Hi, we start medicine and spare-part runs to mountain villages next spring, and I need you to design the aircraft: a heavy-lift quadcopter cargo drone. We're small, so the first few go straight to village staff and we learn from them. Plan on 60 a year. I'd like to stay under €14,000 each for parts and assembly, with no more than €10,000 of tooling in total. Processes and suppliers are your call.

It carries 4 kg in a closed box, and a parcel of 190 × 280 × 140 mm has to go in. One person must be able to load it where it stands with the power off, and also take the box away by hand. Cargo must stay put if the power fails, and the box's attachment has to hold 120 N downward. Our chargers are for 44.4 V. Loaded, I'm counting on 0.27 hours (16 minutes) of hover at about 2,300 W. Each rotor should pull 100 N at full power, for gusts. Empty but with batteries, aim for 16.4 kg. At take-off it must never pass 25 kg, because that's our legal class. The landing pads allow a swept square of 1.8 m. In the van the body gets 800 × 800 mm of floor and 900 mm of height. It has to get down to that by hand, without tools, and loose bits can ride in a bag.

Expect rain, slopes of 10 degrees, and landings at 1.5 m/s down with 1 m/s of sideways drift. It flies out of sight over the mobile network, so the pilot needs a view ahead and one of the ground. Whoever stands next to it must be able to cut the rotors, whatever the software is doing. And if a rotor or its motor gets damaged in a village, I want it swapped on the spot, not sent home.

**Design reasoning**

## What the mission asks

The 25 kg class is the hard limit and 16.4 kg empty the aim. Hover at 2,300 W for 0.27 h takes 621 Wh. The hover worked out below takes more, about 2,800 W. Two six-cell 22 Ah packs in high-energy cells, in series, give 44.4 V and 977 Wh, for 4.0 kg. Ordinary 16 Ah packs of the same size and mass hold 710 Wh, which lasts only 710 / 2,800 = 0.25 h.

The load cases are:
- 100 N up at each rotor.
- 120 N down on the box's attachment, three times the weight of 4 kg.
- About 50 N forward on the box's latch: some 5 kg of loaded box braked at 1 g.
- A landing at 1.5 m/s. At 22.8 kg that is ½ × 22.8 × 1.5² = 26 J.

## How large a rotor fits the pad

| Rotor, with 183 mm between discs | Swept square | Result |
|---|---|---|
| 600 mm | 1,383 mm | ideal hover power rises by 722/600, or 20 % |
| **722 mm** | **1,627 mm** | chosen |
| 800 mm | 1,783 mm | 10 % less ideal power, but the arm's overhang grows from 312 to 367 mm and it sags 1.6 times as much |

The arms must be stiff, because their natural frequencies have to stay above the rotors' speed. That decides against the largest rotor, which would also leave only 17 mm of the pad's 1.8 m.

## Arms that come off by hand

Fixed arms fail in the van: the rotor axes stand 905 mm apart, and the floor is 800. Folding arms would fit, but their power leads must flex and be sealed at every hinge, and a damaged arm stays attached. So each arm plugs in, with its motor, speed controller and lamp. One lever clamps it, and the electrical plug mates as it slides home. Pins and slots stop an arm for the wrong direction of spin.

The arm sits 88 mm deep. A lift of 100 N at 312 mm puts 100 × 312 / 88 = 355 N on the inner end of the seat.

The tube is 30 × 25 mm. At 31 N m its stress is only 23 MPa, so stiffness chooses the material. High-modulus carbon (200 GPa) sags 0.25 mm under 100 N. With a 1.17 kg pod that gives 94 Hz on a rigid root. Aluminium of the same size gives 56 Hz. The frame's give lowers both, to an estimated 63 and 47 Hz, and loaded hover is about 46 turns a second. The tubes are therefore carbon, bought plain.

## A closed frame round standing packs

Two aluminium plates, 1.5 and 1.2 mm thick and 55 mm apart, are joined by four root blocks, four webs and two ribs. Carbon laminate would be lighter. The price aim decides for laser-cut aluminium, and the mass pays for it. The plates have no lightening windows, for twisting stiffness. A flat cross under the belly ties the arms' roots together again lower down.

The packs stand in a well through both plates, under a hatch with four thumb screws. A 20 mm coaming keeps rain out.

## Getting the cargo in and out

| Layout | Verdict |
|---|---|
| Winch | needs power, and adds mass |
| Box clipped up from below | someone lifts 5 kg from underneath, and no gear tube may cross there |
| **Box on rails, drawn out forward, with a rear door** | loads in place, comes off by hand |

The rails are the folded lower edges of the carrier's sides. A spring shuts the latch hook, and the keeper pulls straight away from the hook's pivot, so load doesn't open it. A servo releases it. Without power, a finger draws back a lever on top of the carrier.

## Rotors and drives

| Axis | Needs | Has |
|---|---|---|
| Rotor, hover | 2.1 N m at 56 N of lift | 1.9 N m rated |
| Rotor, peak | 3.8 N m at 3,700 rpm | 3.8 N m; 100 rpm/V × 44.4 V = 4,440 rpm unloaded |
| Latch servo | under 0.1 N m against the spring (4 N × 24 mm), plus friction | 2 N m |
| Camera tilt | 0.005 N m for 55 g, 10 mm off its axis | 0.03 N m |

The motors drive directly. Two 12 × 24 × 6 bearings, 21 mm between centres, carry each shaft. At peak a motor draws about 39 A from the battery, and its controller is rated for 80 A. All four draw 156 A, and the packs can give 10 × 22 = 220 A. The 150 A main fuse and the pack plugs, rated 110 A and 300 A peak, allow that only in gusts; for how long must be worked out from their curves. The controller is screwed to the aluminium ferrule in the arm's end, so its heat reaches the mount in the rotor's wash. Blades fold on through bolts with lock nuts, so no aluminium thread holds a blade in its hub.

## Legs for a drifting landing

The skids stand 667 mm apart. Even with the centre of mass as high as the arms (537 mm), the aircraft tips only beyond 25° fore and aft and 31° sideways. Four hollow rubber heels of about 60 N/mm take 4 × ½ × 60 × 9² = 9.7 J over 9 mm, and the tubes spring for the rest. Every tube joint has a pin and a clamp. Drift asks an estimated 35 N m of twist and 0.5 kN of pull of them.

## Materials and processes at 60 a year

| Pieces | Material | Process | What it asks of the shape |
|---|---|---|---|
| Shell halves | ABS, 1.5 mm | vacuum forming, painted | one tool for both halves; 3° of draft |
| Frame plates, webs, ribs | aluminium 6061-T6 | laser | flat, with tabs and slots |
| Lid, carrier sides, shelf | aluminium 5052-H32 | laser, folded where needed | bend radius equal to the sheet |
| Root blocks, mounts, hubs, saddles | 6061-T6 | milling | few set-ups |
| Sleeves, ferrules, motor bases, bells | 6061-T6 | turning | seats on one axis |
| Motor shafts, pivot bushes | stainless 303 | turning | |
| Gear tubes | 7075-T6 | sawn, drilled | straight |
| Elbows and tees | A356 | investment casting | straight cores, bored sockets |
| Fairing, battery well, hangers | PA12 | nylon powder printing | no tool, so functions can merge |
| Skid shoes | EPDM | moulding | constant section |
| Cargo box | polypropylene | formed trays, folded walls | one weldable material |

Bought parts include the carbon tubes, the motors' stators and magnet rings, blades in balanced pairs, bearings, packs, electronics, cameras, levers and fasteners.

## Wiring and the stop button

Two power leads and a signal lead run inside each arm, coiled so that its plug can be drawn out. One 17-core loom, 7 mm thick, drops through a gland to a sealed plug on the carrier, with a slack loop. It serves the mobile modem, a fixed camera that looks ahead and a tilting one that watches the ground. The stop button resets a latch on the power board, which cuts all four motors whatever the flight controller commands. The flight controller stays powered. Releasing the button starts no rotor.

A hand gets to that button only over the turning blades or between discs 183 mm apart. So a hand-set at each pad trips the same latch by radio. Its receiver stands on the upper plate, apart from the flight controller, with a closed contact in series with the button's. Only a coded command opens it: a lost signal doesn't, or the aircraft would fall. A lamp on the hand-set shows that the receiver answers, before anyone walks up.

## Building and servicing it

1. Bond the sleeves into the root blocks, and screw and bond the frame together with its electronics.
2. Build the arms on the bench and plug them in.
3. Fit belly and landing gear, then upper shell and lid.
4. Build the carrier round its box and pin it to the gear.
5. Check directions of spin, the stop button and the radio stop on a bench supply, then fit the propellers, packs and hatch.

An arm is swapped by slackening its lever and pulling it past a spring catch. Four ball-lock pins and one plug free the carrier.

## Check against the brief

| Target | Verdict |
|---|---|
| 4 kg payload | to be tested; full lift is 400 N against 224 N of weight, or 245 N at 25 kg |
| Parcel 190 × 280 × 140 mm | met: opening 214 × 160 beside the open door, clear depth 315 |
| Loading without power, box off by hand | met: the rear door has a hand-turned latch; a finger on the lever, against 4 N of spring, and a thumb on the box's stop free some 5 kg |
| Cargo held without power | met as to power: a spring shuts the latch. That its printed bracket holds the 50 N of braking isn't shown yet, and needs a pull test |
| 120 N on the attachment | to be tested, above all the box's welds |
| 44.4 V | met in flight: 2 × 22.2 V in series. Charging is open: each pack alone has 22.2 V, so the 44.4 V chargers need a series lead that balances both packs, which isn't in the model yet |
| 2,300 W loaded | missed: the shafts take 4 × 2.1 N m × 2π × 46 = 2,428 W, so the packs give about 2,800 W, estimated |
| 0.27 h loaded | to be tested: 977 / 2,800 = 0.35 h to empty packs. At 25 kg hover takes 2,800 × (25 / 22.8)^1.5 = 3,215 W, and 90 % of the charge lasts 0.9 × 977 / 3,215 = 0.27 h. Thin air takes more, and 1 % to spare doesn't cover it: the additions must weigh less than 2.2 kg or the packs hold more, and a hover at the highest village must show the 0.27 h |
| 100 N per rotor | to be tested on low packs and in thin air, with the stronger motors: the drawn ones give just the 3.8 N m asked, and thin air asks it at more than 3,700 rpm, so the new ones need a higher peak torque and more speed per volt |
| 16.4 kg empty | missed: about 18.8 kg, estimated. Will the buyer accept up to 21 kg with the changes below, and up to 3,215 W in hover, if 25 kg and 0.27 h hold? |
| 25 kg at take-off | to be weighed with all changes aboard: about 22.8 kg without them, estimated; additions may weigh 2.2 kg at most |
| Swept square 1.8 m | met: 1,627 mm |
| Van space 800 × 800 × 900 mm, no tools | met: about 700 × 600 × 795, arms off |
| 10° slope | met for tipping |
| Landing at 1.5 m/s with drift | to be tested at 25 kg; skid stress is estimated at 320 of 500 MPa |
| Rain, mobile link, camera views | to be tested |
| Rotor cut-off | to be tested: the hand-set works from outside the swept 1,627 mm, where the lid's button is out of safe reach. Its signal comes in through the plastic shell, between a metal lid and a metal plate 64 mm apart, so its range must be shown from every side of the pad; the circuit is to be tested too |
| Swap on the spot | met: the whole arm changes by hand |
| Price and tooling | not costed; served by aluminium sheet, the shared shell tool and printed pieces. Quotes for 60 a year must settle both before release, counting the casting tools, the box's tray form and the shoe mould |

Weak spots, and what must change:
- The aluminium costs mass, and with it flight time.
- Loaded hover lies 12 % above the motors' rated torque, so their temperature needs a test. Motors rated 2.6 N m must replace them: hover at 25 kg asks 61 N × 3.8 / 100 = 2.3 N m, and that torque is an estimate. Their stack has to be about 20 × 2.6 / 1.9 = 27 mm long, which adds some 0.17 kg to each pod of 1.17 kg and takes the frame's 52 Hz to about 49. So motors and frame have to be worked out together.
- The frame's lowest modes are estimated at 52 Hz, just above hover. A rotor crosses that speed in hard manoeuvres, so the first aircraft gets a tap test. At 25 kg hover rises to 46 × √(25 / 22.8) = 48 turns a second, and further in mountain air, while heavier motors lower the modes: frame and arms must be made stiffer to keep the two apart.
- With four rotors and two packs in series, losing one of either ends the flight. It needs a parachute with its own battery and a trigger that also cuts the rotors; its place, mass and lowest opening height have to be worked out, and below that height the ground under the aircraft must be clear of people.

The model that follows doesn't have the stronger motors, the stiffer frame and arms, the parachute or the series charging lead yet. I release no aircraft until these are settled, the scales show 25 kg or less with cargo, and the tests named above are passed.

design.py (build123d, millimetres) builds the pieces and their assembly, and ends with product, the parts list, where each made piece names the folder of its shop programs. Its other words: bodies: what moves as one, the first standing still; joins: how the copies of a body hold; joints: a tree, each at 0 in the pose drawn; stops: copies that meet at the end of a range; followers: pushed along until they touch; springs: their two ends; cables: drawn only; order: each copy with the way it comes from, and how far; show: about six seconds of the product at work; limbs: a latch, tab or flap that bends as part of its piece; carries: the load of its use; yearly: how many are made in a year; spec: the ratings, loads, sizes and flows of such a product; drives: what moves each axis; tools: tool points with their payload; balances: it walks, flies, swims or balances. Part 1 of 5:

FILE: design.py
"""The nose points to -y, and the aircraft's left side is +x."""
import functools
import math

from build123d import *


# ---- Aircraft
ROTOR_R, PROP_D, HEIGHT, ARM_Z = 640, 722, 795, 537
ARM_ANGLES = (225, 135, 45, 315)  # front right, rear right, rear left, front left
SPINS = (1, -1, 1, -1)  # 1 is anticlockwise from above
PROP_ANGLES = (121, 61, 162, 60)
CLEAR_M3, CLEAR_M4, PILOT, GLUE = 3.4, 4.5, 2.3, 0.1  # PILOT takes a 2.9 thread-forming screw; GLUE is a bonded seat's play
CLINCH_M3, DOWEL_FIT = 4.2, 0.03  # the hole of an M3 clinch nut or standoff; dowel holes are reamed so much under

# ---- Shell, lid and fairing
BODY_W, BODY_L, BODY_R, BODY_H, BODY_EDGE, DRAFT = 320, 360, 40, 85, 5, 3  # BODY_H: of one half
BULGE_R, BULGE_H, BLEND, SHELL_T = 245, 94, 5, 1.5
CONE = ((170, 56), (250, 45), (311, 16.5))  # along the arm, radius
NOSE, SEAM = 306, 0.18
LAP_H, LAP_T, LAP_ANGLE, NOSE_SEAL_AT, NOSE_SEAL_D, NOSE_SEAL_BORE, NOSE_SEAL_T = 16, 2.5, 56, 298, 42, 33, 5
OPENING = (276, 312, 40)
LID_W, LID_L, LID_R, LID_T = 312, 352, 36, 1.5
GASKET_T, GASKET_FITTED = 1.5, 1  # foam, squeezed a third: the lid comes down on the rivet nuts' flanges
LID_PITCH, LID_X, LID_Y = 108, 148, 168
RIVET_D, RIVET_FLANGE, RIVET_L, POST_BUSH_D, POST_BUSH_FLANGE = 6, 9, 14, 7, 9.5
HATCH, COAMING_T, COAMING_H, COAMING_LIP, COAMING_KEY_X = (124, 152, 11), 3, 20, 4, 36
HATCH_SEAL, HATCH_SEAL_W, HATCH_SEAL_T, HATCH_GROOVE = (140, 208, 20), 6, 4, 1.7  # soft foam, squeezed to 2.7
KNOB_X, KNOB_Y, BUTTON_X, BUTTON_HOLE = 79, 102, 119, 22.3
FLANGE, FLANGE_T, FAIRING_T, THUMB_L = (178, 226, 12), 4, 2, 14
DOME_FRONT, DOME_REAR, DOME_TOP, DOME_H, DOME_RADII = -102, 96, (-44, 68), 88, (56, 60)
DOME_W, DOME_LEAN, DOME_EDGE, SPINE_W, SPINE_H = 140, 4, 20, 32, 4
TOWER_Y, TOWER_L, TOWER_W, TOWER_H = 57, 86, 52, 151
HANDLE, HANDLE_W, HANDLE_BEND = ((-96, -8), (-34, 136), (30, 136)), 22, 26
FAIRING_BLENDS = (3, 2, 8)  # tower to dome, dome to flange, handle to tower
CAP_D, CAP_H, NECK_D, DISH_T = 72, 15, 46, 3
PUCK_D, PUCK_H, SECOND_PUCK = 46, 8, (-26, 4, 76)
COMPASS_SIZE, COMPASS_Y = (16, 16, 5), (TOWER_Y - 20, TOWER_Y + 20)  # under the tower's roof, where the pack leads make 2 microtesla in hover
DRAINS, LOOM_HOLE = [(x, y) for x in (-110, 110) for y in (-60, 60)], (72, 102)
GLAND_THREAD, GLAND_L, GLAND_HOLE, GLAND_SEAL, GLAND_FITTED = 16, 8, 16.3, 1.5, 1.3  # M16 x 1.5 cable gland on a rubber washer
LID_Z = ARM_Z + BODY_H + GASKET_FITTED
FAIRING_Z = LID_Z + LID_T + GASKET_FITTED
CAP_Z = HEIGHT - CAP_H - FAIRING_Z

# ---- Centre frame
PLATE_W, PLATE_T, SKIN_T, WEB_T, PLATE_REACH = 300, 1.5, 1.2, 1, 222  # thicknesses of the upper plate, the lower plate, and the webs and ribs
ROOT_IN, ROOT_L, ROOT_W, ROOT_WAIST, ROOT_POCKET = 168, 52, 50, 16, (42, 24, 15)
ROOT_OVER, ROOT_UNDER = 20, 35  # from the arm's axis; the frame is a closed box, as deep as the shell allows
ROOT_ROWS, ROOT_SIDE, ROOT_THREAD = (174, 214), 20, 10
WEB_AT, WEB_L, TAB_L, TAB_AT, TAB_PLAY = 144, 200, 20, 60, 0.3
WELL_RIB_Y, RIB_HOLES, RIB_HOLE_D, RIB_COAX_X, COAX_DROP = 72.5, (24, 88), 32, 119, 11
POST_L, POST_STUD, POST_THREAD = 60, 8, 10
POST_X = (ROOT_ROWS[0] + ROOT_SIDE) / math.sqrt(2)
POST_Y = ((ROOT_ROWS[0] - ROOT_SIDE) / math.sqrt(2), (ROOT_ROWS[1] + ROOT_SIDE) / math.sqrt(2))
PYLON_W, PYLON_T, PYLON_R, PYLON_STEP, PYLON_FLOOR, PYLON_SIDE = 20, 2, 4.75, 1, 3.5, (-29, 2)  # its sides are straight between these, from the top tube
CROSS_W, CROSS_T = 18, 2
ROOT_H = ROOT_OVER + ROOT_UNDER
DECK_Z = ARM_Z + ROOT_OVER + PLATE_T
KEEL_Z = ARM_Z - ROOT_UNDER - SKIN_T
WEB_Z = ARM_Z + (ROOT_OVER - ROOT_UNDER) / 2
BARRIER_W, BARRIER_H, BARRIER_T, BARRIER_BEND = 299, 45, 0.5, 10
BUSHINGS, BUSHING_HOLE, COAX_HOLE = [(-82, -102), (-82, 102), LOOM_HOLE], 26, (128, 0)
SMA_THREAD, SMA_HOLE, DIPOLE_L, DIPOLE_WEBS = 6.35, 6.5, 75, (0, 2, 3)  # the beacon's aerial points aft, the receiver's two ahead and to the left

# ---- Arms, measured along the arm from the centre
ARM_D, ARM_BORE, ARM_IN, ARM_OUT = 30, 25, 240, 663
TUBE_IN, PLUG_BORE, FERRULE_BORE, POD_IN = 276, 26, 22, 575  # a ferrule is bonded in each end of the carbon tube
ARM_SEAT, ARM_LEAD_IN, ARM_PLAY = 29.95, 0.4, 0.1  # the root ferrule has a 30 degree lead-in
SLEEVE_D, SLEEVE_BAND, BAND_END, SLEEVE_END, SPIGOT_D, SPIGOT_L = 34, 40, 294, 314, 33, 7
SLEEVE_PINS, SLEEVE_PIN_L, COLLAR_PIN_D = (206, 214), 10, 2
SLEEVE_PIN_HOLE, COLLAR_PIN_HOLE = 4.3, 2.2  # the block's inner dowel and the collar's pass the sleeve with play
KEY_D, KEY_AT, KEY_SLOT, KEY_FLARE = 4, 258, 21, (3, 1)  # it catches 20 from home, the plug's shroud 11, the contacts 8
CODE_D, CODE_AT, CODE_SLOT, CODE_SIDES = 3, 254, 3.5, {1: (0, 1, 0), -1: (0, 0, -1)}  # a second key, on another side for each way of spin
PLUG_L, SHROUD_L, CONTACT_L, SOCKET_NOSE, SOCKET_BORE, SOCKET_IN, SOCKET_FLOAT = 32, 12, 9, 22, 28, 200, 0.3
FLOAT_RING, FLOAT_RINGS_AT = (24, 2), (220, 234)  # the socket floats on two O-rings, so that the sleeve alone bears the arm
KEY_SCREW_D, KEY_SCREW_L, PLUG_SCREW_AT = 4, 6, 267  # a set screw from below, flush in the ferrule's wall
CATCH_AT, CATCH_THREAD, CATCH_L, CATCH_BALL, CATCH_STROKE = 247, 5, 12, 3, 0.9  # M5 ball plunger
CATCH_HOLE, CATCH_MOUTH, CATCH_RAMP = 1.2, 2.2, 30  # its seat, a cone that takes the ball 0.4 deep
COLLAR_D, COLLAR_L, COLLAR_LUG, LUG_H, LEVER_Y, SLIT, CROSS_SLIT = 38, 21, 26, 24, 20, 1.5, 4
COLLAR_AT = SLEEVE_END - SPIGOT_L
LEVER_X = (SPIGOT_L + SLIT + COLLAR_L) / 2
LEVER_ANGLES, LEVER_SPOT = (-20, 150, 160, 20), 11
ARM_SEAT_END = COLLAR_AT + COLLAR_L + 2

# ---- Pods, measured from the rotor axis and the arm axis
MOUNT_L, MOUNT_W, MOUNT_H, CLAMP_GAP, CLAMP_L, CLAMP_EAR = 55, 48, 18, 1, 18, 11
MOUNT_END = ARM_OUT - ROTOR_R
TUBE_OUT = ARM_OUT - MOUNT_L
POD_SCREW, LEAD_X, DOWEL_X, DOWEL_L, PILOT_D, PILOT_H = (11, 19.5), -25, 17.5, 10, 28, 1
MOTOR_HOLES, MOTOR_SEAT, POD_THREAD, DOWEL_SEAT = [(x, s * POD_SCREW[1]) for x in (0, -22) for s in (-1, 1)], 6.5, 12, 4.2
TAB_W, TAB_TOP, TAB_BOTTOM, TAB_T, TAB_SCREW = 46, 14, -50, 5.5, (18, 6)
LAMP_Z, LAMP_W, LAMP_H, LENS_T, LAMP_BOARD = -33, 30, 20, 1.5, (26, 16, 0.8)
LAMP_FLOOR, TUNNEL_AT, LEAD_POCKET = 1.3, 2.6, 18
ESC_AT, ESC_L, ESC_BORE, ESC_PLAY, ESC_LIP = 577, 70, 23, 0.2, 20  # the speed controller stops on a lip in the pod's ferrule
ESC_SCREWS, ESC_SCREW_L, ESC_SCREW_TOP, SUNK_HEAD = (613, 640), 8, 14.5, 6.72  # countersunk M3 from below
PHASE_PLUG, PHASE_Z, PHASE_NOSE, PHASE_PLAY, LAMP_COIL = (8, 18, 18), 4, 7, 0.5, 5

# ---- Motors, measured up from the mount
MOTOR_D, BASE_T, STATOR_D, STATOR_BORE, STACK_Z, STACK_H = 92, 5, 81, 34, 10, 20
BEARING_BORE, BEARING_D, BEARING_W, BEARING_Z = 12, 24, 6, (5, 26)  # 6901-2RS
RING_Z, RING_TOP, RING_BORE, AIR_GAP, SLOTS, POLES, END_TURNS = 5.7, 36, 88, 0.4, 36, 42, 2.5
BELL_Z, BELL_TOP, SEAT_D, FAN_RIBS, FAN_DEPTH = 33.5, 45, 34, 6, 5
HEAD_D, HEAD_H, HUB_PCD, VENT_R, VENT_D, VENT_ANGLES = 16, 3, 23, 32, 16, (-105, -70, -35, 0, 35, 70, 105)
RING_GROOVES, RING_GROOVE = (RING_Z + 3, RING_TOP - 3), 0.4
POST_TOP = BEARING_Z[1] + BEARING_W
SPACER_D, SPACER_L, SHAFT_END = 15, BEARING_Z[1] - BEARING_Z[0] - BEARING_W, BEARING_Z[0] + 0.3  # the shaft ends short, so that its screw clamps the inner rings

# ---- Propellers
PIVOT_X, HUB_W, HUB_END, HUB_T, HUB_TOP_T, BLOCK_L = 33, 32, 22, 6, 5, 39
EYE_D, EYE_T, WASHER_T, BUSH_D, BUSH_SEAT = 26, 7, 1, 8, 1.5
PIVOT_L, PIVOT_SINK, NUT_SLOT, NUT_SINK = 22, 1.5, 7.2, 2.5  # the pivot's lock nut lies in a slot under the hub
CUFF = [(14, (0, 4), (18, 6)), (39, (3, 3.3), (14, 6.6))]  # the raised root of a blade: from the pivot, the section's middle, its size
EYE_PLAY, FRICTION_RING, GROOVE_W, GROOVE_DEPTH = 0.25, (12, 2), 2.5, 1.3  # an O-ring, squeezed 22 %, takes up the play
HUB_GAP, BLADE_LAND = EYE_T + 2 * WASHER_T + EYE_PLAY, 0.9
# radius, leading edge ahead of the pivot line, its height, chord, pitch angle, thickness
BLADE_ROWS = [(50, 13, 0, 26, 0, EYE_T), (62, 16, 0, 34, 6, 6.6), (78, 19, 1, 48, 12, 5.4), (96, 21, 3, 64, 16, 4.6), (140, 21, 4, 61, 16, 4.4),
              (190, 20, 4, 54, 15, 4), (240, 18, 4, 47, 13, 3.4), (290, 15, 3, 38, 12, 2.8), (335, 11, 2, 30, 11, 2.2), (PROP_D / 2, 1, 1, 19, 9, 1.5)]

# ---- Landing gear
GEAR_D, GEAR_Y, GEAR_Z, KNEE_X, SPLAY, BRACE_Z, CROSS_Y = 22, 151, 432, 209, 17, 91, 75
SKID_D, SKID_L, SKID_Z = 25, 476, 25
GEAR_WALLS = {"Top tube": 1, "Leg": 0.8, "Skid": 1, "Brace": 1, "Low tube": 0.8}
FITTING_T, FITTING_PLAY, CAST_T, CAST_PLAY, BAND_H, BAND_L = 2.5, 0.3, 2, 0.15, 1, 8  # of printed and of cast fittings
EAR_OUT, CAST_EAR_OUT, EAR_W, EAR_NEAR, EAR_FAR, PINCH_SLIT, PINCH_DEPTH, LEAD_IN = 3.6, 5.5, 7.8, 4, 6.5, 2.5, 15, 0.6
TEE_RUN, TEE_BRANCH, TUBE_STOP, FOOT_RUN, FOOT_BRANCH = 34, 40, 15, (-22, 36), 48
ELBOW_TOP, ELBOW_LEG, ELBOW_BEND, ELBOW_STOP, ELBOW_WEB_R, ELBOW_WEB_T = 48, 58, 24, 20, 40, 3
ELBOW_CORE, ELBOW_CORE_END = 20, 11
TIP_SOCKET, TIP_W, TIP_WALL, PRONG, PRONG_H, PRONG_BULB = 30, 24, 3, (21, 2), 12, 16  # from the skid's end: outward, up
SHOE_OUTLINE = [(TIP_WALL, 12), (54, 36), (62, 27), (35, -SKID_Z), (15, -SKID_Z), (TIP_WALL, -9)]
SHOE_EYES = [(41, 15, 17), (24, -15, 11)]  # outward, up, diameter
GEAR_PIN, GEAR_PIN_HOLE, END_PIN, PIN_BOSS = 3, 3.2, 8, 8  # a spring pin goes through every joint, END_PIN from a tube's end
SADDLE_L, SADDLE_BAR, SADDLE_R, SADDLE_LUG, SADDLE_BORE, SADDLE_PIN_OUT = 24, 5, 13.5, 11, GEAR_D + CAST_PLAY, 2.5
SADDLE_H = ARM_Z - BODY_H - GLUE - CROSS_T - GEAR_Z
LEG_SPAN = (GEAR_Z - SKID_Z) / math.cos(math.radians(SPLAY))
SKID_X = KNEE_X + (GEAR_Z - SKID_Z) * math.tan(math.radians(SPLAY))
BRACE_X = KNEE_X + (GEAR_Z - BRACE_Z) * math.tan(math.radians(SPLAY))
TUBE_LENGTHS = {"Top tube": 2 * (KNEE_X - ELBOW_STOP), "Leg": LEG_SPAN - ELBOW_STOP - TUBE_STOP, "Skid": SKID_L,
                "Brace": 2 * (GEAR_Y - TUBE_STOP), "Low tube": 2 * (BRACE_X - TUBE_STOP)}

# ---- Carrier
CARRIER_W, CARRIER_L, CARRIER_Z, CARRIER_H, CARRIER_T = 176, 348, 332, 46, 2
RAIL_Z, RAIL_W, PIN_Z, PIN_D, PIN_GRIP, GROMMET_HOLE, GROMMET_L, CHEEK_T = 311, 16, 398, 6, 16, 11, 8, 3.7
ANGLE_W, ANGLE_T, ANGLE_HOLE, ANGLE_ROWS = 15, 3, 9, (12, 36)
SHELF_W, SHELF_T, SHELF_DROP, SHELF_SLOT, SHELF_SCREW = 140, 1.5, 44, 27, (12, 39)
RIB_L, RIB_H, LEAD_OUT_X, LEAD_OUT_D, LOOM_D, LOOM_SOCKET, LOOM_THREAD = 310, 10, 54, 5, 7, (54, 50), 16
AERIAL_Y, AERIAL_Z, AERIAL_DROOP, AERIAL_STUD = -88, 366, 47, 8
# The latch; its places are measured from the hook's pivot, ahead and up
LATCH_Y, LATCH_Z, KEEPER_R, KEEPER_D, KEEPER_BOLT, KEEPER_W, LUG_T = 102, 324, 30, 8, 5, 16, 5
HOOK_T, HOOK_Z, HOOK_PLAY, HOOK_OPEN, HOOK_PIN, HOOK_PIN_L = 3, 0.4, 1, 24, 6, 30
JAW_DEPTH, HOOK_NOSE, HOOK_TAIL, RELEASE_X, RELEASE_H = 5, (62, 6), (-42, 9), (-14, -4), 72
SPRING_EYE, SPRING_POST, SPRING_EAR, SPRING_D, SPRING_WIRE = (RELEASE_X[1], 24), (30, 38), 8, 5, 0.5
SERVO_AT, SERVO_HOLES, SERVO_EAR, SERVO_BACK, HORN_R = (-26, 16), [(x, y) for x in (14, -34) for y in (-5, 5)], -15, -42.5, 14  # standard 40 x 20 servo
BRACKET_T, BRACKET_X, BRACKET_SCREWS = 10, (-66, 41), (-56, 32)
HOOK_SENSOR_AT, SENSOR_GAP, SENSOR_L = (RELEASE_X[1] - 3, 42), 1.1, 30
FLIGHT_CAMERA_Y, FLIGHT_CAMERA_SIZE, FLIGHT_CAMERA_HOLES = -157, (26, 22, 32), [(-8, 0), (8, 0)]
MODEM_Y, MODEM_SIZE, MODEM_HOLES = AERIAL_Y, (76, 52, 18), [(0, -20), (0, 20)]
CAMERA_Y, CAMERA_DROP, YOKE_W, GIMBAL_HOLES = 212, 36, 50, [(x, y) for x in (-19, 19) for y in (-14, 14)]
LIDAR_X, LIDAR_SIZE, LIDAR_HOLES, PORCH_T = -LEAD_OUT_X, (20, 35, 14), [(0, -12), (0, 12)], 4
CARRIER_TOP = CARRIER_Z + CARRIER_H
HANGER_X = (CARRIER_W - CARRIER_T) / 2

# ---- Cargo box
BOX_W, BOX_L, BOX_H, BOX_Y, BOX_TOP, TRAY_T, TRAY_LIP, WALL_T, WALL_BEND = 278, 336, 182, -18, 305, 2.7, 11, 1.5, 3
SEAM_STRIP_W = 26
WALL_RETURN, DOOR_T, DOOR_PLAY, GUIDE, GUIDE_LAP = 20, 3, 1, (20, 3), 8
HINGE_L, HINGE_LEAF, HINGE_KNUCKLE, DOOR_LATCH_X, DOOR_LATCH_THREAD, DOOR_OPEN = 140, 14, 6, -95, 16, 110
RUNNER_X, RUNNER_L, RUNNER_SCREWS, RAIL_PLAY, FLARE, FLARE_L, PULL_TAB = 66, 328, (-160, -24, 112), 0.8, 4.5, 26, (30, 20)
TONGUE_X, TONGUE_W, TONGUE_T, TONGUE_Y, TONGUE_TOP, TONGUE_GAP = -35, 28, 2.5, (-22, 108), 26, 3
BARB_H, BARB_UNDERCUT, DRAWER_STOP = 6, 1.5, 180
WALL_W, WALL_L, WALL_H = BOX_W - 2 * TRAY_T - 1, BOX_L - 2 * TRAY_T - 1, BOX_H - 2 * TRAY_T
DOORWAY = WALL_W / 2 - WALL_RETURN
DOOR_W, DOOR_H = 2 * (DOORWAY - DOOR_PLAY), BOX_H - 2 * (TRAY_LIP + DOOR_PLAY)
DOOR_Y = WALL_L / 2 - WALL_T  # its inner face

# ---- Packs and avionics
PACK, PACK_Z, PAD_T, WELL_T, WELL_TOP = (77, 66, 193), 461, 2, 2, 640
PACK_PLAY, LINER = 2, (56, 30, 3)  # foam liners take up the play, and a pack's swelling
FLANGE_H, FOOT_T = 4.5, 2.5  # under the screws of the well, and of a boxed unit
WELL_W, WELL_L = PACK[0] + 2 * (PACK_PLAY + WELL_T), 2 * (PACK[1] + PACK_PLAY + WELL_T)
WELL_SCREWS, BAR_X, BAR_W, BAR_T, BAR_FOAM, BAR_PAD = [(x, y) for x in (-22, 22) for y in (-78, 78)], 48, 36, 3, 6, 4
BAR_Z = PACK_Z + PACK[2] + BAR_PAD
SOCKET, SOCKET_Y, PLUG_H, HATCH_SOCKET = (13, 27, 20), 50, 16, (9, 19, 14)
PLUG_NOSE, PLUG_KEY, POLE_D, POLE_SET_BACK, CONTACT_GRIP = (10, 24, 16), 2.5, 8, 3, 0.04
HATCH_Y, STRAP = -30, (66, 14, 14)
SOCKET_X, HATCH_X = -(WELL_W + SOCKET[0]) / 2 - 2 * GLUE, (WELL_W + HATCH_SOCKET[0]) / 2 + 2 * GLUE
FUSE, FUSE_Z, FUSE_HOLES, LEDGE_T = (14, 60, 18), 580, [(0, -20), (0, 20)], 3  # its cover lifts 28; a nut driver reaches both studs through the hatch
FUSE_X = -(WELL_W + FUSE[0]) / 2 - 0.5
BOARD, BOARD_X, BOARD_HOLES, STANDOFF_L = (96, 170, 2), -99, [(x, y) for x in (-36, 42) for y in (-79, 79)] + [(-27, 0)], 8
BOARD_Z = DECK_Z - PLATE_T + STANDOFF_L
BATTERY_PADS, REGULATOR_PLUGS = [(36, -33), (36, 33)], [(38, -60), (38, 60)]  # on the board; the first pad is plus
TERMINAL_D, TERMINAL_H, TERMINAL_PIN, LUG_PALM, LUG_REACH, LUG_BARREL = 11, 7, 7, (10, 1.5), 11, (7.5, 12)
ARM_PLUGS, XT60_PITCH, PAD_HOLE = [(-18, -68), (-18, 68), (10, 68), (10, -68)], 7.2, TERMINAL_PIN + 2 * GLUE
SIGNAL_PLUGS, CONTROLLER_PLUG, STOP_PLUG = [(-34, -68), (-34, 68), (26, 68), (26, -68)], (-30, -24), (-15, -23)
PILOT_AT, PILOT_SIZE, PILOT_HOLES, DAMPER_H = (0, -118), (94, 44, 16), [(x, y) for x in (-40, 40) for y in (-16, 16)], 12
COMPUTER_AT, COMPUTER_SIZE, COMPUTER_HOLES = (0, 116), (88, 56, 22), [(x, y) for x in (-38, 38) for y in (-18, 18)]
REGULATORS_AT, REGULATOR_SIZE, REGULATOR_HOLES = [(104, -56), (104, 56)], (60, 30, 14), [(-24, 0), (24, 0)]
RECEIVER_AT, RECEIVER_SIZE, BEACON_AT, BEACON_SIZE = (72, 0), (20, 46, 11), (REGULATORS_AT[0][0], 0), (28, 38, 10)
JUNCTION_AT, JUNCTION_SIZE = (122, 94), (22, 28, 18)
STOP_RADIO_AT, STOP_RADIO_SIZE = (BUTTON_X + 3, -94), (20, 28, 12)
# Keyed plugs, on the units' faces
PILOT_PORTS = {"board": (-34, 0, 16), "computer": (38, 0, 16), "hatch": (28, 12, 16), "beacon": (27, 0, 16), "second supply": (28, -12, 16),
               "supply": (47, -8, 8), "receiver": (47, 8, 8)}
COMPUTER_PORTS = {"pilot": (36, -6, 22), "supply": (44, 9, 6), "junction": (36, 8, 22)}
REGULATOR_PORTS = {"feed": (-16, 0, 14), "front": (0, -15, 6), "rear": (0, 15, 6), "top": (16, 0, 14), "middle": (0, 0, 14)}
JUNCTION_PORTS = {"computer": (0, 9, 18), "supply": (0, 0, 18), "stop": (0, -9, 18), "loom": (-11, LOOM_HOLE[1] - JUNCTION_AT[1], 14)}
RECEIVER_PORTS = {"pilot": (-5, -23, 6), "front aerial": (3, -5, 11), "side aerial": (3, 5, 11)}
BEACON_PORTS = {"pilot": (-6, -12, 10), "aerial": (-6, 12, 10)}
STOP_RADIO_PORTS = {"supply": (-3, 8, 12), "button": (-3, -8, 12)}
MODEM_PORTS = {"loom": (30, -26, 12.5), "right aerial": (-38, 0, 10.5), "left aerial": (38, 0, 10.5), "camera": (0, 26, 10.5)}
FLIGHT_CAMERA_PORT = (0, -FLIGHT_CAMERA_SIZE[1] / 2, MODEM_PORTS["camera"][2])

LOW, HIGH = (Align.CENTER, Align.CENTER, Align.MIN), (Align.CENTER, Align.CENTER, Align.MAX)
CORNERS = [(-1, -1), (-1, 1), (1, 1), (1, -1)]
X, Y, Z = Vector(1, 0, 0), Vector(0, 1, 0), Vector(0, 0, 1)
FLIP, ALONG = Rot(180, 0, 0), Rot(0, 90, 0)


def frame(origin, z_dir, x_dir=None):
    return Plane(origin=origin, x_dir=x_dir, z_dir=z_dir).location


def polar(radius, angle):
    return radius * math.cos(math.radians(angle)), radius * math.sin(math.radians(angle))


def shifted(points, by):
    return [(x + by[0], y + by[1]) for x, y in points]


def turned(profile):
    """A solid of revolution about Z from (radius, height) points."""
    with BuildPart() as piece:
        with BuildSketch(Plane.XZ):
            with BuildLine():
                Polyline(*profile, close=True)
            make_face()
        revolve(axis=Axis.Z)
    return piece.part


def bore(places, d, start, end):
    """Round holes along Z of each place, in the piece being built."""
    with Locations(*places), Locations((0, 0, min(start, end))):
        Cylinder(d / 2, abs(end - start), align=LOW, mode=Mode.SUBTRACT)


def flat(sketch, thickness):
    with BuildPart() as piece:
        extrude(sketch, amount=thickness)
    return piece.part


ROOT_HOLES = [(sx * x, sy * y) for sx, sy in CORNERS for y in POST_Y for x, y in ((POST_X, y), (y, POST_X))]
LID_POSTS = [(sx * POST_X, sy * POST_Y[1]) for sx, sy in CORNERS]
PYLON_HOLES = [(sx * POST_X, sy * y) for y in POST_Y for sx, sy in CORNERS]
PYLON_SPOTS = [Pos(sx * POST_X, sy * GEAR_Y) * Rot(0, 0, 180 * (sy < 0)) for sx, sy in CORNERS]
SADDLE_HOLES = [(0, y - GEAR_Y) for y in POST_Y]
LID_NUTS = [(sx * x, sy * y) for x, y in ((LID_PITCH / 2, LID_Y), (LID_X, LID_PITCH / 2)) for sx, sy in CORNERS]
LID_HOLES = LID_POSTS + LID_NUTS
KNOB_HOLES = [(sx * KNOB_X, sy * KNOB_Y) for sx, sy in CORNERS]
POD_HOLES = [(sx * POD_SCREW[0], sy * POD_SCREW[1]) for sx, sy in CORNERS]
HUB_HOLES = [polar(HUB_PCD / 2, 45 + 90 * k) for k in range(4)]
PIVOTS = [(PIVOT_X, 0), (-PIVOT_X, 0)]


# ================================================================ Shell, lid and fairing
@functools.cache
def body_form(inset):
    """Half of the body, inset from its skin: a rounded box, a flat spheroid and four ogive cones, blended."""
    with BuildPart() as form:
        with BuildSketch(Plane.XY.offset(BODY_H - inset)):
            RectangleRounded(BODY_W - 2 * inset, BODY_L - 2 * inset, BODY_R - inset)
        extrude(amount=-(BODY_H + 10), taper=-DRAFT)
        fillet(form.edges().group_by(Axis.Z)[-1], BODY_EDGE - inset)
        with BuildSketch(Plane.XZ.rotated((0, 0, 45))):
            Ellipse(BULGE_R - inset, BULGE_H - inset)
            with Locations((140, -10)):
                Rectangle(BULGE_R, 2 * BULGE_H, align=Align.MIN, mode=Mode.INTERSECT)
        revolve(axis=Axis.Z)
        skin = Edge.make_three_point_arc(*[(x, -r, 0) for x, r in CONE])
        points = [skin @ t + (skin.arc_center - skin @ t).normalized() * inset for t in (0, 0.5, 1)]
        for angle in ARM_ANGLES:
            plane = Plane.XZ.rotated((0, 0, angle))
            with BuildSketch(plane):
                with BuildLine():
                    ThreePointArc(*points)
                    Polyline(points[2], (points[2].X, 0), (points[0].X, 0), points[0])
                make_face()
            revolve(axis=Axis((0, 0, 0), plane.x_dir))
        split(bisect_by=Plane.XY.offset(-6))
        fillet([e for e in form.edges().filter_by(GeomType.BSPLINE) if e.center().Z < BODY_H - BODY_EDGE and e.length > 1], BLEND + inset)
    return form.part


@functools.cache
def shell_half():
    """Both halves come off one tool."""
    with BuildPart() as shell:
        add(body_form(0))
        add(body_form(SHELL_T), mode=Mode.SUBTRACT)
        split(bisect_by=Plane.XY.offset(SEAM / 2))
        with PolarLocations(NOSE + 20, 4, 45):
            Box(40, 100, 100, mode=Mode.SUBTRACT)
    return shell.part


def make_upper_shell():
    with BuildPart() as shell:
        add(shell_half())
        with BuildSketch(Plane.XY.offset(BODY_H)):
            RectangleRounded(*OPENING)
        extrude(amount=-SHELL_T, mode=Mode.SUBTRACT)
        bore(LID_POSTS, POST_BUSH_D + GLUE, BODY_H - SHELL_T, BODY_H)
        bore(LID_NUTS, RIVET_D, BODY_H - SHELL_T, BODY_H)
    return shell.part


def make_belly_shell():
    """Built the way up that it is formed."""
    with BuildPart() as shell:
        add(shell_half())
        with BuildSketch(Plane.XY.offset(BODY_H)), Locations(*PYLON_SPOTS):
            add(pylon_outline(PYLON_STEP - GLUE))
        extrude(amount=-SHELL_T, mode=Mode.SUBTRACT)
        bore(DRAINS, 3, BODY_H - SHELL_T, BODY_H)  # they also vent the barometer
        bore([(LOOM_HOLE[0], -LOOM_HOLE[1])], GLAND_HOLE, BODY_H - SHELL_T, BODY_H)
    return shell.part


def make_lap_strip():
    """Bonded inside the belly's rim. The upper shell laps over it dry, and lifts off its posts once the lid is off"""
    with BuildPart() as strip:
        with BuildSketch(Plane.XZ.rotated((0, 0, -LAP_ANGLE / 2))):
            for inset, mode in ((SHELL_T + GLUE, Mode.ADD), (SHELL_T + GLUE + LAP_T, Mode.SUBTRACT)):
                Ellipse(BULGE_R - inset, BULGE_H - inset, mode=mode)
            Rectangle(BULGE_R, LAP_H, align=(Align.MIN, Align.CENTER), mode=Mode.INTERSECT)
        revolve(axis=Axis.Z, revolution_arc=LAP_ANGLE)
    return strip.part


def make_nose_seal():
    """A foam ring stretched on the sleeve, which the shell's cone wedges shut"""
    with BuildSketch() as ring:
        Circle(NOSE_SEAL_D / 2)
        Circle(NOSE_SEAL_BORE / 2, mode=Mode.SUBTRACT)
    return flat(ring.sketch, NOSE_SEAL_T)


POST_BUSH_END = BODY_H + GASKET_FITTED - (DECK_Z - ARM_Z) - POST_L
POST_BUSH_NECK = POST_BUSH_END - GASKET_FITTED - SHELL_T
POST_BUSH_OUTSIDE = [(POST_BUSH_FLANGE / 2, 0), (POST_BUSH_FLANGE / 2, POST_BUSH_NECK), (POST_BUSH_D / 2, POST_BUSH_NECK),
                     (POST_BUSH_D / 2, POST_BUSH_END - 0.3), (POST_BUSH_D / 2 - 0.3, POST_BUSH_END)]


def make_post_bush():
    """It carries a screw's clamp through the shell, from post to lid"""
    return turned([(CLEAR_M4 / 2, 0)] + POST_BUSH_OUTSIDE + [(CLEAR_M4 / 2, POST_BUSH_END)])


def make_lid():
    with BuildPart() as lid:
        with BuildSketch():
            RectangleRounded(LID_W, LID_L, LID_R)
            RectangleRounded(*HATCH, mode=Mode.SUBTRACT)
        extrude(amount=LID_T)
        bore(LID_HOLES, CLEAR_M4, 0, LID_T)
        bore(KNOB_HOLES, RIVET_D, 0, LID_T)  # M4 rivet nuts
        bore([(BUTTON_X, 0)], BUTTON_HOLE, 0, LID_T)  # IEC 60947-5-1, 22 mm panel hole
    return lid.part


def grown(outline, by):
    """The sizes of a rounded rectangle, offset outward."""
    return outline[0] + 2 * by, outline[1] + 2 * by, outline[2] + by


def band(outline, start, end):
    """A strip round a rounded rectangle, between two offsets."""
    with BuildSketch() as strip:
        RectangleRounded(*grown(outline, end))
        RectangleRounded(*grown(outline, start), mode=Mode.SUBTRACT)
    return strip.sketch


def make_lid_gasket():
    with BuildPart() as seal:
        with BuildSketch():
            RectangleRounded(*grown((LID_W, LID_L, LID_R), -1))
            RectangleRounded(*OPENING, mode=Mode.SUBTRACT)
        extrude(amount=GASKET_T)
        bore(LID_NUTS, RIVET_FLANGE + 0.4, 0, GASKET_T)
        bore(LID_POSTS, 2 * POST_BUSH_D, 0, GASKET_T)
    return seal.part


def make_hatch_gasket():
    """Narrow and soft, so that it doesn't bow the lid; it lies in a groove under the fairing's flange"""
    return flat(band(HATCH_SEAL, 0, HATCH_SEAL_W), HATCH_SEAL_T)


def make_coaming():
    """Bonded in the lid's opening, it keeps rain out and stiffens the rim. Its two ribs fit under the dome's front only:
    turned round, the hatch stands 7 proud and its screws don't reach"""
    front = DOME_FRONT + 4
    with BuildPart() as coaming:
        extrude(Pos(0, 0, -LID_T) * band(HATCH, -COAMING_T, -2 * GLUE), amount=LID_T + COAMING_H)
        extrude(band(HATCH, -1, COAMING_LIP), amount=2)
        with BuildSketch(Plane.YZ.offset(-COAMING_KEY_X), Plane.YZ.offset(COAMING_KEY_X)):
            Polygon((front, 0), (1 - HATCH[1] / 2, 0), (1 - HATCH[1] / 2, COAMING_H - 3), (front + 10, COAMING_H - 3), (front, 2), align=None)
        extrude(amount=COAMING_T / 2, both=True)
    return coaming.part


def dome_profile(inset):
    with BuildSketch(Plane.YZ) as side:
        front, rear = Vector(DOME_TOP[0], DOME_H), Vector(DOME_TOP[1], DOME_H)
        Polygon(front + (Vector(DOME_FRONT, 0) - front) * 1.3, rear + (Vector(DOME_REAR, 0) - rear) * 1.3, rear, front, align=None)
        for corner, radius in zip(side.vertices().group_by(Axis.Y)[-1].sort_by(Axis.X), DOME_RADII):
            fillet(side.vertices().sort_by_distance(corner)[0], radius)
        if inset:
            offset(amount=-inset, kind=Kind.INTERSECTION)
    return side.sketch


def fairing_form(inset):
    """Dome, tower and handle, inset from the skin."""
    with BuildPart() as dome:
        extrude(dome_profile(inset), amount=DOME_W, both=True)
        half, lean = DOME_W / 2 - inset, math.tan(math.radians(DOME_LEAN))
        with BuildSketch(Plane.XZ):
            Polygon(*[(s * (half - z * lean), z) for s, z in ((-1, -12), (1, -12), (1, TOWER_H), (-1, TOWER_H))], align=None)
        extrude(amount=FLANGE[1], both=True, mode=Mode.INTERSECT)
        fillet([e for e in dome.edges() if abs(e.center().X) > half / 2 and e.center().Z > 0], DOME_EDGE - inset)
    with BuildPart() as tower:
        with BuildSketch(Plane.XY.offset(-12)), Locations((0, TOWER_Y)):
            SlotOverall(TOWER_L - 2 * inset, TOWER_W - 2 * inset, rotation=90)
        extrude(amount=TOWER_H + 12 - inset)
        fillet(tower.edges().group_by(Axis.Z)[-1], 6 - inset)
    with BuildPart() as handle:
        with BuildLine(Plane.YZ) as path:
            FilletPolyline(*HANDLE, radius=HANDLE_BEND)
        start = Vector(0, *HANDLE[0])
        with BuildSketch(Plane(start, X, Vector(0, *HANDLE[1]) - start)):
            RectangleRounded(HANDLE_W - 3 * inset, HANDLE_W - 3 * inset, 8 - 1.5 * inset)
        sweep(path=path.line)
    return [dome.part, tower.part, handle.part]


def make_fairing():
    """The battery hatch. The upper satellite antenna sits on its tower, and both compasses in it."""
    with BuildPart() as spine:
        extrude(dome_profile(-SPINE_H), amount=SPINE_W / 2, both=True)
        fillet([e for e in spine.edges() if abs(e.center().X) > 1 and e.center().Z > 0], 6)
        split(bisect_by=Plane((0, HANDLE[0][0] + 8, 0), z_dir=(0, 5, -2)))
        split(bisect_by=Plane.XZ.offset(-TOWER_Y))
    dome, tower, handle = fairing_form(0)
    with BuildPart() as flange:
        with BuildSketch():
            RectangleRounded(*FLANGE)
        extrude(amount=FLANGE_T)
        fillet(flange.edges().group_by(Axis.Z)[-1], 1.5)
    with BuildPart() as fairing:
        add(dome)
        for piece, over, radius in zip((tower, flange.part, handle), (0, FLANGE_T / 2, DOME_H + 10), FAIRING_BLENDS):
            add(piece)
            fillet([e for e in fairing.edges(Select.NEW) if e.center().Z > over], radius)
        add(spine.part)
        with Locations((0, TOWER_Y, TOWER_H - 1)):
            Cylinder(NECK_D / 2, CAP_Z - TOWER_H + 1, align=LOW)
        with Locations((0, TOWER_Y, CAP_Z)):
            Cylinder(CAP_D / 2 - 3 - FITTING_PLAY, DISH_T, align=LOW)
        for room in fairing_form(FAIRING_T):
            add(room, mode=Mode.SUBTRACT)
        split(bisect_by=Plane.XY)
        with BuildSketch(Plane.XY.offset(SECOND_PUCK[2])), Locations(SECOND_PUCK[:2]):  # seat of the second antenna
            Rectangle(PUCK_D - 16, FAIRING_T)
            Rectangle(FAIRING_T, PUCK_D - 16)
        extrude(amount=DOME_H - 1 - SECOND_PUCK[2])
        bore([(0, TOWER_Y)], 14, TOWER_H - 4, CAP_Z + DISH_T)
        extrude(band(HATCH_SEAL, -0.4, HATCH_SEAL_W + 0.4), amount=HATCH_GROOVE, mode=Mode.SUBTRACT)
        bore(KNOB_HOLES, CLEAR_M4 + 0.5, 0, FLANGE_T)
    return fairing.part


def make_antenna_cap():
    with BuildPart() as cap:
        Cylinder(CAP_D / 2, CAP_H, align=LOW)
        fillet(cap.edges().group_by(Axis.Z)[-1], 9)
        fillet(cap.edges().group_by(Axis.Z)[0], 2)
        seat = CAP_D / 2 - 3
        add(turned([(0, 0), (seat, 0), (seat, DISH_T), (seat - 1, DISH_T), (seat - 1, CAP_H - 7), (seat - 6, CAP_H - 2), (0, CAP_H - 2)]), mode=Mode.SUBTRACT)
    return cap.part


# ================================================================ Centre frame
def frame_plate():
    with BuildSketch() as plate:
        Rectangle(PLATE_W, PLATE_W)
        for angle in (45, 135):
            Rectangle(2 * PLATE_REACH, ROOT_W + 6, rotation=angle)
        fillet(plate.vertices(), 6)
        RectangleRounded(WELL_W + 1.5, WELL_L + 1.5, 5, mode=Mode.SUBTRACT)
        with Locations(*ROOT_HOLES):
            Circle(CLEAR_M4 / 2, mode=Mode.SUBTRACT)
        with PolarLocations(WEB_AT, 4), Locations((0, -TAB_AT), (0, TAB_AT)):
            Rectangle(WEB_T + TAB_PLAY, TAB_L + TAB_PLAY, mode=Mode.SUBTRACT)
        with GridLocations(2 * TAB_AT, 2 * WELL_RIB_Y, 2, 2):
            Rectangle(TAB_L + TAB_PLAY, WEB_T + TAB_PLAY, mode=Mode.SUBTRACT)
    return plate.sketch


def make_lower_plate():
    """Neither plate has lightening windows: they would let the frame twist at the rotors' speed."""
    with BuildPart() as plate:
        extrude(frame_plate(), amount=SKIN_T)
        bore([LOOM_HOLE], BUSHING_HOLE, 0, SKIN_T)
    return plate.part


PILOT_FEET = shifted(PILOT_HOLES, PILOT_AT)
UNIT_FEET = shifted(COMPUTER_HOLES, COMPUTER_AT) + [p for at in REGULATORS_AT for p in shifted(REGULATOR_HOLES, at)]
DECK_NUTS, STANDOFFS = PILOT_FEET + UNIT_FEET + WELL_SCREWS, shifted(BOARD_HOLES, (BOARD_X, 0))


def make_upper_plate():
    """All that stands on it is screwed from above, through the lid's opening."""
    with BuildPart() as plate:
        extrude(frame_plate(), amount=PLATE_T)
        bore(DECK_NUTS + STANDOFFS, CLINCH_M3, 0, PLATE_T)
        bore(BUSHINGS, BUSHING_HOLE, 0, PLATE_T)
        bore([COAX_HOLE], GROMMET_HOLE, 0, PLATE_T)
    return plate.part


def tabbed_strip(length):
    """It stands between the plates, with two tabs in each."""
    with BuildSketch() as strip:
        Rectangle(length, ROOT_H)
        with Locations((-TAB_AT, 0), (TAB_AT, 0)):
            Rectangle(TAB_L, ROOT_H + 2 * SKIN_T - 0.4)
    return strip.sketch


def make_shear_web():
    with BuildPart() as web:
        with BuildSketch():
            add(tabbed_strip(WEB_L))
            with GridLocations(114, 0, 2, 1), GridLocations(38, 0, 2, 1):
                Circle(13, mode=Mode.SUBTRACT)
            Circle(SMA_HOLE / 2, mode=Mode.SUBTRACT)  # SMA bulkhead
        extrude(amount=WEB_T)
    return web.part


def make_well_rib():
    """From web to web, under a flange of the battery well. On the two ribs the packs sink 0.06 at 10 g, and ring far above the rotors' speed."""
    with BuildPart() as rib:
        extrude(tabbed_strip(2 * WEB_AT - WEB_T), amount=WEB_T)
        bore([(s * x, 0) for x in RIB_HOLES for s in (-1, 1)], RIB_HOLE_D, 0, WEB_T)
        bore([(RIB_COAX_X, DECK_Z - COAX_DROP - WEB_Z)], GROMMET_HOLE, 0, WEB_T)
    return rib.part


def pylon_outline(inset=0):
    """About the top tube's axis, with Y outward."""
    half, (inner, outer) = PYLON_W / 2 - PYLON_R, SADDLE_HOLES
    with BuildSketch() as outline:
        Polygon(inner, *[(half, y) for y in PYLON_SIDE], outer, *[(-half, y) for y in PYLON_SIDE[::-1]], align=None)
        offset(amount=PYLON_R - inset)
    return outline.sketch


def pylon_pocket():
    with BuildSketch() as pocket:
        SlotCenterPoint((0, sum(PYLON_SIDE) / 2), (0, PYLON_SIDE[1]), PYLON_W - 2 * PYLON_T)
    return pocket.sketch


PYLON_H, PYLON_FOOT = KEEL_Z - GEAR_Z - SADDLE_H - CROSS_T, GLUE + SHELL_T


def make_pylon():
    """A box column between a saddle and its root block; its foot is bonded in the belly. Two steel screws draw the stack together with 4 kN each,
    so that it tips only beyond 80 N m across or 200 N m fore and aft; a landing with 1 m/s of drift asks 65 and 45."""
    with BuildPart() as pylon:
        extrude(pylon_outline(PYLON_STEP), amount=PYLON_FOOT)
        extrude(Pos(0, 0, PYLON_FOOT) * pylon_outline(), amount=PYLON_H - PYLON_FOOT)
        extrude(Pos(0, 0, PYLON_FLOOR) * pylon_pocket(), amount=PYLON_H, mode=Mode.SUBTRACT)
        bore(SADDLE_HOLES, CLEAR_M4, 0, PYLON_H)
    return pylon.part


def make_cross_brace():
    """Bonded under the belly, and clamped between pylons and saddles. It ties opposite arms together 86 under their axes,
    and so lifts the frame's twisting mode from 45 to 52 Hz, out of the hover band."""
    with BuildPart() as brace:
        with BuildSketch() as cross:
            for angle in (45, 135):
                SlotCenterToCenter(2 * math.hypot(POST_X, POST_X), CROSS_W, rotation=angle)
            with Locations(*PYLON_SPOTS):
                add(pylon_outline())
            fillet(cross.vertices().filter_by(lambda v: math.hypot(v.X, v.Y) < CROSS_W), CROSS_W)
        extrude(amount=CROSS_T)
        bore(PYLON_HOLES, CLEAR_M4, 0, CROSS_T)
    return brace.part


def make_water_barrier():
    """Half of a wall round the electronics, sealed to the upper plate. Air reaches the barometer over its top."""
    with BuildPart() as wall:
        with BuildSketch():
            RectangleRounded(BARRIER_W, BARRIER_W, BARRIER_BEND + BARRIER_T)
            RectangleRounded(BARRIER_W - 2 * BARRIER_T, BARRIER_W - 2 * BARRIER_T, BARRIER_BEND, mode=Mode.SUBTRACT)
            split(bisect_by=Plane.YZ)
        extrude(amount=BARRIER_H)
    return wall.part


BLOCK_HOLES = [(row - ROOT_IN - ROOT_L / 2, s * ROOT_SIDE) for row in ROOT_ROWS for s in (-1, 1)]


def root_notch():
    with BuildSketch() as notch, Locations((0, (ROOT_WAIST + ROOT_W) / 2)):
        RectangleRounded(ROOT_L - 24, ROOT_W, 5.5)
    return notch.sketch


def root_pocket():
    with BuildSketch() as pocket:
        RectangleRounded(*ROOT_POCKET[:2], 5.5)
    return pocket.sketch


BLOCK_DOWELS = [(x - ROOT_IN - ROOT_L / 2, 0) for x in SLEEVE_PINS]


def make_root_block():
    """The outer dowel places the sleeve and clocks it, and so sets the rotor's axis upright. The upper plate keeps both dowels in."""
    with BuildPart() as block:
        with BuildSketch(Plane.XY.offset(-ROOT_UNDER)):
            Rectangle(ROOT_L, ROOT_W)
            with PolarLocations(0, 2):
                add(root_notch(), mode=Mode.SUBTRACT)
        extrude(amount=ROOT_H)
        extrude(Pos(0, 0, -ROOT_UNDER) * root_pocket(), amount=ROOT_POCKET[2], mode=Mode.SUBTRACT)
        bore([ALONG], SLEEVE_D + GLUE, -ROOT_L / 2, ROOT_L / 2)
        chamfer(block.faces().sort_by(Axis.X)[-1].inner_wires()[0].edges(), 0.5)
        bore(BLOCK_HOLES, 4, ROOT_OVER, ROOT_OVER - ROOT_THREAD)
        bore(BLOCK_HOLES, 4, -ROOT_UNDER, ROOT_THREAD - ROOT_UNDER)
        bore(BLOCK_DOWELS, KEY_D - DOWEL_FIT, 0, ROOT_OVER)
    return block.part


BAND_IN = ROOT_IN + ROOT_L + GLUE
SLEEVE_OUTSIDE = [(SLEEVE_D / 2 - 0.5, ROOT_IN), (SLEEVE_D / 2, ROOT_IN + 0.5), (SLEEVE_D / 2, BAND_IN), (SLEEVE_BAND / 2, BAND_IN),
                  (SLEEVE_BAND / 2, BAND_END), (SLEEVE_D / 2, BAND_END + 3), (SLEEVE_D / 2, COLLAR_AT), (SPIGOT_D / 2, COLLAR_AT),
                  (SPIGOT_D / 2, SLEEVE_END - 0.3), (SPIGOT_D / 2 - 0.3, SLEEVE_END)]
SLEEVE_R = (ARM_SEAT + ARM_PLAY) / 2
SLEEVE_INSIDE = [(SLEEVE_R + 0.5, SLEEVE_END), (SLEEVE_R, SLEEVE_END - 0.5), (SLEEVE_R, ARM_IN), (SOCKET_BORE / 2, ARM_IN), (SOCKET_BORE / 2, SOCKET_IN),
                 (SLEEVE_D / 2 - 1.5, SOCKET_IN - 4), (SLEEVE_D / 2 - 1.5, ROOT_IN + 0.4), (SLEEVE_D / 2 - 1.1, ROOT_IN)]
# Along the arm, the side of the arm, diameter
SLEEVE_DOWELS = [(KEY_AT, Z, KEY_D - DOWEL_FIT), (SLEEVE_PINS[1], Z, KEY_D)] + [(CODE_AT, Vector(side), CODE_D - DOWEL_FIT) for side in CODE_SIDES.values()]
SLEEVE_CLEARS = [(SLEEVE_PINS[0], Z, SLEEVE_PIN_HOLE), (COLLAR_AT + SPIGOT_L / 2, -Z, COLLAR_PIN_HOLE)]

def radial(x, side):
    """A place that points out from the arm's axis, for a piece that is built along Z."""
    return ALONG.inverse() * frame((x, 0, 0), side)


def make_root_sleeve():
    """Along Z, at its distance from the centre. The arm stops on its inner shoulder. Its bore is anodised, like the collar's, against the carbon tube."""
    with BuildPart() as sleeve:
        add(turned(SLEEVE_OUTSIDE + SLEEVE_INSIDE))
        for x, side, d in SLEEVE_DOWELS + SLEEVE_CLEARS:
            bore([radial(x, side)], d, 0, SLEEVE_BAND)
        bore([radial(CATCH_AT, -Y)], CATCH_THREAD, 0, SLEEVE_BAND)
    return sleeve.part


# ================================================================ Arms and pods
def collar_outline():
    with BuildSketch() as outline:
        Circle(COLLAR_D / 2)
        RectangleRounded(COLLAR_LUG, LUG_H, 2, align=(Align.MIN, Align.CENTER))
        fillet(outline.vertices().filter_by(lambda v: 1 < v.X < COLLAR_D / 2), 4.5)
    return outline.sketch


def make_arm_collar():
    """Bonded and pinned on the sleeve's spigot. A cross slit frees the outer band, which the lever draws onto the arm."""
    with BuildPart() as collar:
        extrude(Plane.YZ * collar_outline(), amount=COLLAR_L)
        bore([ALONG], ARM_SEAT + 1.5 * ARM_PLAY, 0, COLLAR_L)
        bore([ALONG], SPIGOT_D + GLUE, 0, SPIGOT_L)
        chamfer(collar.faces().sort_by(Axis.X)[-1].inner_wires()[0].edges(), 0.5)
        Box(COLLAR_L, COLLAR_D, SLIT, align=(Align.MIN, Align.MIN, Align.CENTER), mode=Mode.SUBTRACT)
        with Locations((SPIGOT_L, CROSS_SLIT, 0)):
            Box(SLIT, COLLAR_D, COLLAR_D, align=(Align.MIN, Align.MIN, Align.CENTER), mode=Mode.SUBTRACT)
        bore([(LEVER_X, LEVER_Y)], CLEAR_M4, 0, LUG_H / 2)
        bore([(LEVER_X, LEVER_Y)], 4, 0, -LUG_H / 2)
        bore([(LEVER_X, LEVER_Y)], LEVER_SPOT, LUG_H / 2, COLLAR_D / 2)  # the lever's seat
        bore([(SPIGOT_L / 2, 0)], COLLAR_PIN_D - DOWEL_FIT, 0, -COLLAR_D / 2)
    return collar.part


def tube(d, wall, start, end):
    with BuildPart() as piece:
        with BuildSketch(Plane.YZ.offset(start)):
            Circle(d / 2)
            Circle(d / 2 - wall, mode=Mode.SUBTRACT)
        extrude(amount=end - start)
    return piece.part


RAMP = math.tan(math.radians(CATCH_RAMP))
TUBE_SEAT = ARM_BORE / 2 - GLUE
ROOT_FERRULE_OUTSIDE = [(ARM_SEAT / 2 - ARM_LEAD_IN, ARM_IN), (ARM_SEAT / 2, ARM_IN + ARM_LEAD_IN / RAMP), (ARM_SEAT / 2, TUBE_IN), (TUBE_SEAT, TUBE_IN),
                        (TUBE_SEAT, ARM_SEAT_END - 0.5), (TUBE_SEAT - 0.5, ARM_SEAT_END)]
ROOT_FERRULE_INSIDE = [(FERRULE_BORE / 2, ARM_SEAT_END), (FERRULE_BORE / 2, ARM_IN + PLUG_L), (PLUG_BORE / 2, ARM_IN + PLUG_L), (PLUG_BORE / 2, ARM_IN + 0.3), (PLUG_BORE / 2 + 0.3, ARM_IN)]
POD_FERRULE_OUTSIDE = [(TUBE_SEAT - 0.5, POD_IN), (TUBE_SEAT, POD_IN + 0.5), (TUBE_SEAT, TUBE_OUT), (ARM_D / 2, TUBE_OUT), (ARM_D / 2, ARM_OUT - 0.3), (ARM_D / 2 - 0.3, ARM_OUT)]
POD_FERRULE_INSIDE = [(ESC_BORE / 2 + 0.5, ARM_OUT), (ESC_BORE / 2, ARM_OUT - 0.5), (ESC_BORE / 2, ESC_AT), (ESC_LIP / 2, ESC_AT), (ESC_LIP / 2, POD_IN)]
CATCH_APEX = ARM_SEAT / 2 - CATCH_MOUTH / 2 * RAMP


def key_slot(width, flared=False):
    with BuildSketch() as slot, Locations((ARM_IN, 0)):
        SlotOverall(2 * KEY_SLOT, width)
        if flared:
            (length, out), half = KEY_FLARE, width / 2
            Polygon((-length, -half - 2 * out), (length, -half), (length, half), (-length, half + 2 * out), align=None)
    return slot.sketch


def make_arm_tube():
    """Bought as plain tube; a jig clocks both ferrules while they are bonded, and a glass scrim keeps them off the carbon.
    In flight, with the frame's give, the pods flap at 63 Hz; the lowest modes, sideways and twisting, lie at 52 Hz. Hover is 41 to 46 turns a second."""
    return tube(ARM_D, (ARM_D - ARM_BORE) / 2, TUBE_IN, TUBE_OUT)


def root_ferrule(spin):
    """It takes the keys, the catch and the plug; its spigot backs the tube under the collar"""
    with BuildPart() as ferrule:
        with Locations(ALONG):
            add(turned(ROOT_FERRULE_OUTSIDE + ROOT_FERRULE_INSIDE))
        extrude(key_slot(KEY_D + 0.1, flared=True), amount=ARM_D, mode=Mode.SUBTRACT)
        extrude(Plane((0, 0, 0), X, CODE_SIDES[spin]) * key_slot(CODE_SLOT), amount=ARM_D, mode=Mode.SUBTRACT)
        seat = frame((CATCH_AT, 0, 0), -Y)
        bore([seat], CATCH_HOLE, 0, ARM_D)
        with Locations(seat * Pos(0, 0, CATCH_APEX)):
            Cone(0, CATCH_MOUTH, CATCH_MOUTH * RAMP, align=LOW, mode=Mode.SUBTRACT)
        bore([(PLUG_SCREW_AT, 0)], KEY_SCREW_D + 0.1, 0, -ARM_D)
    return ferrule.part


def make_root_ferrule():
    """For the anticlockwise rotors."""
    return root_ferrule(1)


def make_clockwise_root_ferrule():
    return root_ferrule(-1)


def phase_slot(play, at=LEAD_X):
    """The outline of the motor's plug, with play all round."""
    with BuildSketch() as slot, Locations((at, 0)):
        SlotOverall(PHASE_PLUG[1] + 2 * play, PHASE_PLUG[0] + 2 * play, rotation=90)
    return slot.sketch


def make_pod_ferrule():
    """The mount clamps it. Two screws draw the speed controller onto its wall, over heat paste: the controller's 6 W in hover
    go to the mount and into the rotor's wash"""
    with BuildPart() as ferrule:
        with Locations(ALONG):
            add(turned(POD_FERRULE_OUTSIDE + POD_FERRULE_INSIDE))
        extrude(phase_slot(PHASE_PLAY, ROTOR_R + LEAD_X), amount=ARM_D, mode=Mode.SUBTRACT)
        bore([(ROTOR_R + DOWEL_X, 0)], KEY_D + 0.1, 0, ARM_D)
        bore([(x, 0) for x in ESC_SCREWS], CLEAR_M3, 0, -ARM_D)
        with Locations(*[frame((x, 0, SUNK_HEAD / 2 - ESC_SCREW_TOP), -Z) for x in ESC_SCREWS]):
            Cone(0, SUNK_HEAD, SUNK_HEAD, align=LOW, mode=Mode.SUBTRACT)
    return ferrule.part


def make_motor_mount():
    with BuildPart() as mount:
        with BuildSketch(Plane.YZ.offset(MOUNT_END)):
            with Locations((0, CLAMP_GAP / 2)):
                Rectangle(MOUNT_W, MOUNT_H - CLAMP_GAP / 2, align=(Align.CENTER, Align.MIN))
            Circle(ARM_D / 2, mode=Mode.SUBTRACT)
        extrude(amount=-MOUNT_L)
        fillet(mount.edges().filter_by(Axis.Z).filter_by(lambda e: abs(e.center().Y) > MOUNT_W / 2 - 1), 2)
        bore([(0, 0)], PILOT_D + 0.1, MOUNT_H - PILOT_H - 0.2, MOUNT_H)
        bore(POD_HOLES, 4, 0, POD_THREAD)
        bore(MOTOR_HOLES, CLEAR_M3, 0, MOUNT_H)
        bore(MOTOR_HOLES, 6, 0, MOTOR_SEAT)
        extrude(phase_slot(PHASE_PLAY), amount=MOUNT_H, mode=Mode.SUBTRACT)
        bore([(DOWEL_X, 0)], KEY_D + 0.1, 0, MOUNT_H)
        bore([frame((MOUNT_END, s * TAB_SCREW[0], TAB_SCREW[1]), X) for s in (-1, 1)], 3, -6, 0)
    return mount.part


def make_mount_cap():
    """Built the way up that it hangs, under the arm's axis."""
    with BuildPart() as cap:
        with BuildSketch(Plane.YZ):
            half = [(MOUNT_W / 2, -CLAMP_GAP / 2), (MOUNT_W / 2, -CLAMP_EAR), (ARM_D / 2, -CLAMP_EAR), (ARM_D / 2, -CLAMP_EAR - 2), (6, -MOUNT_H)]
            Polygon(*[(-y, z) for y, z in half], *half[::-1], align=None)
            Circle(ARM_D / 2, mode=Mode.SUBTRACT)
        extrude(amount=CLAMP_L / 2, both=True)
        bore([(0, -POD_SCREW[1]), (0, POD_SCREW[1])], CLEAR_M4, -CLAMP_EAR, 0)
    return cap.part
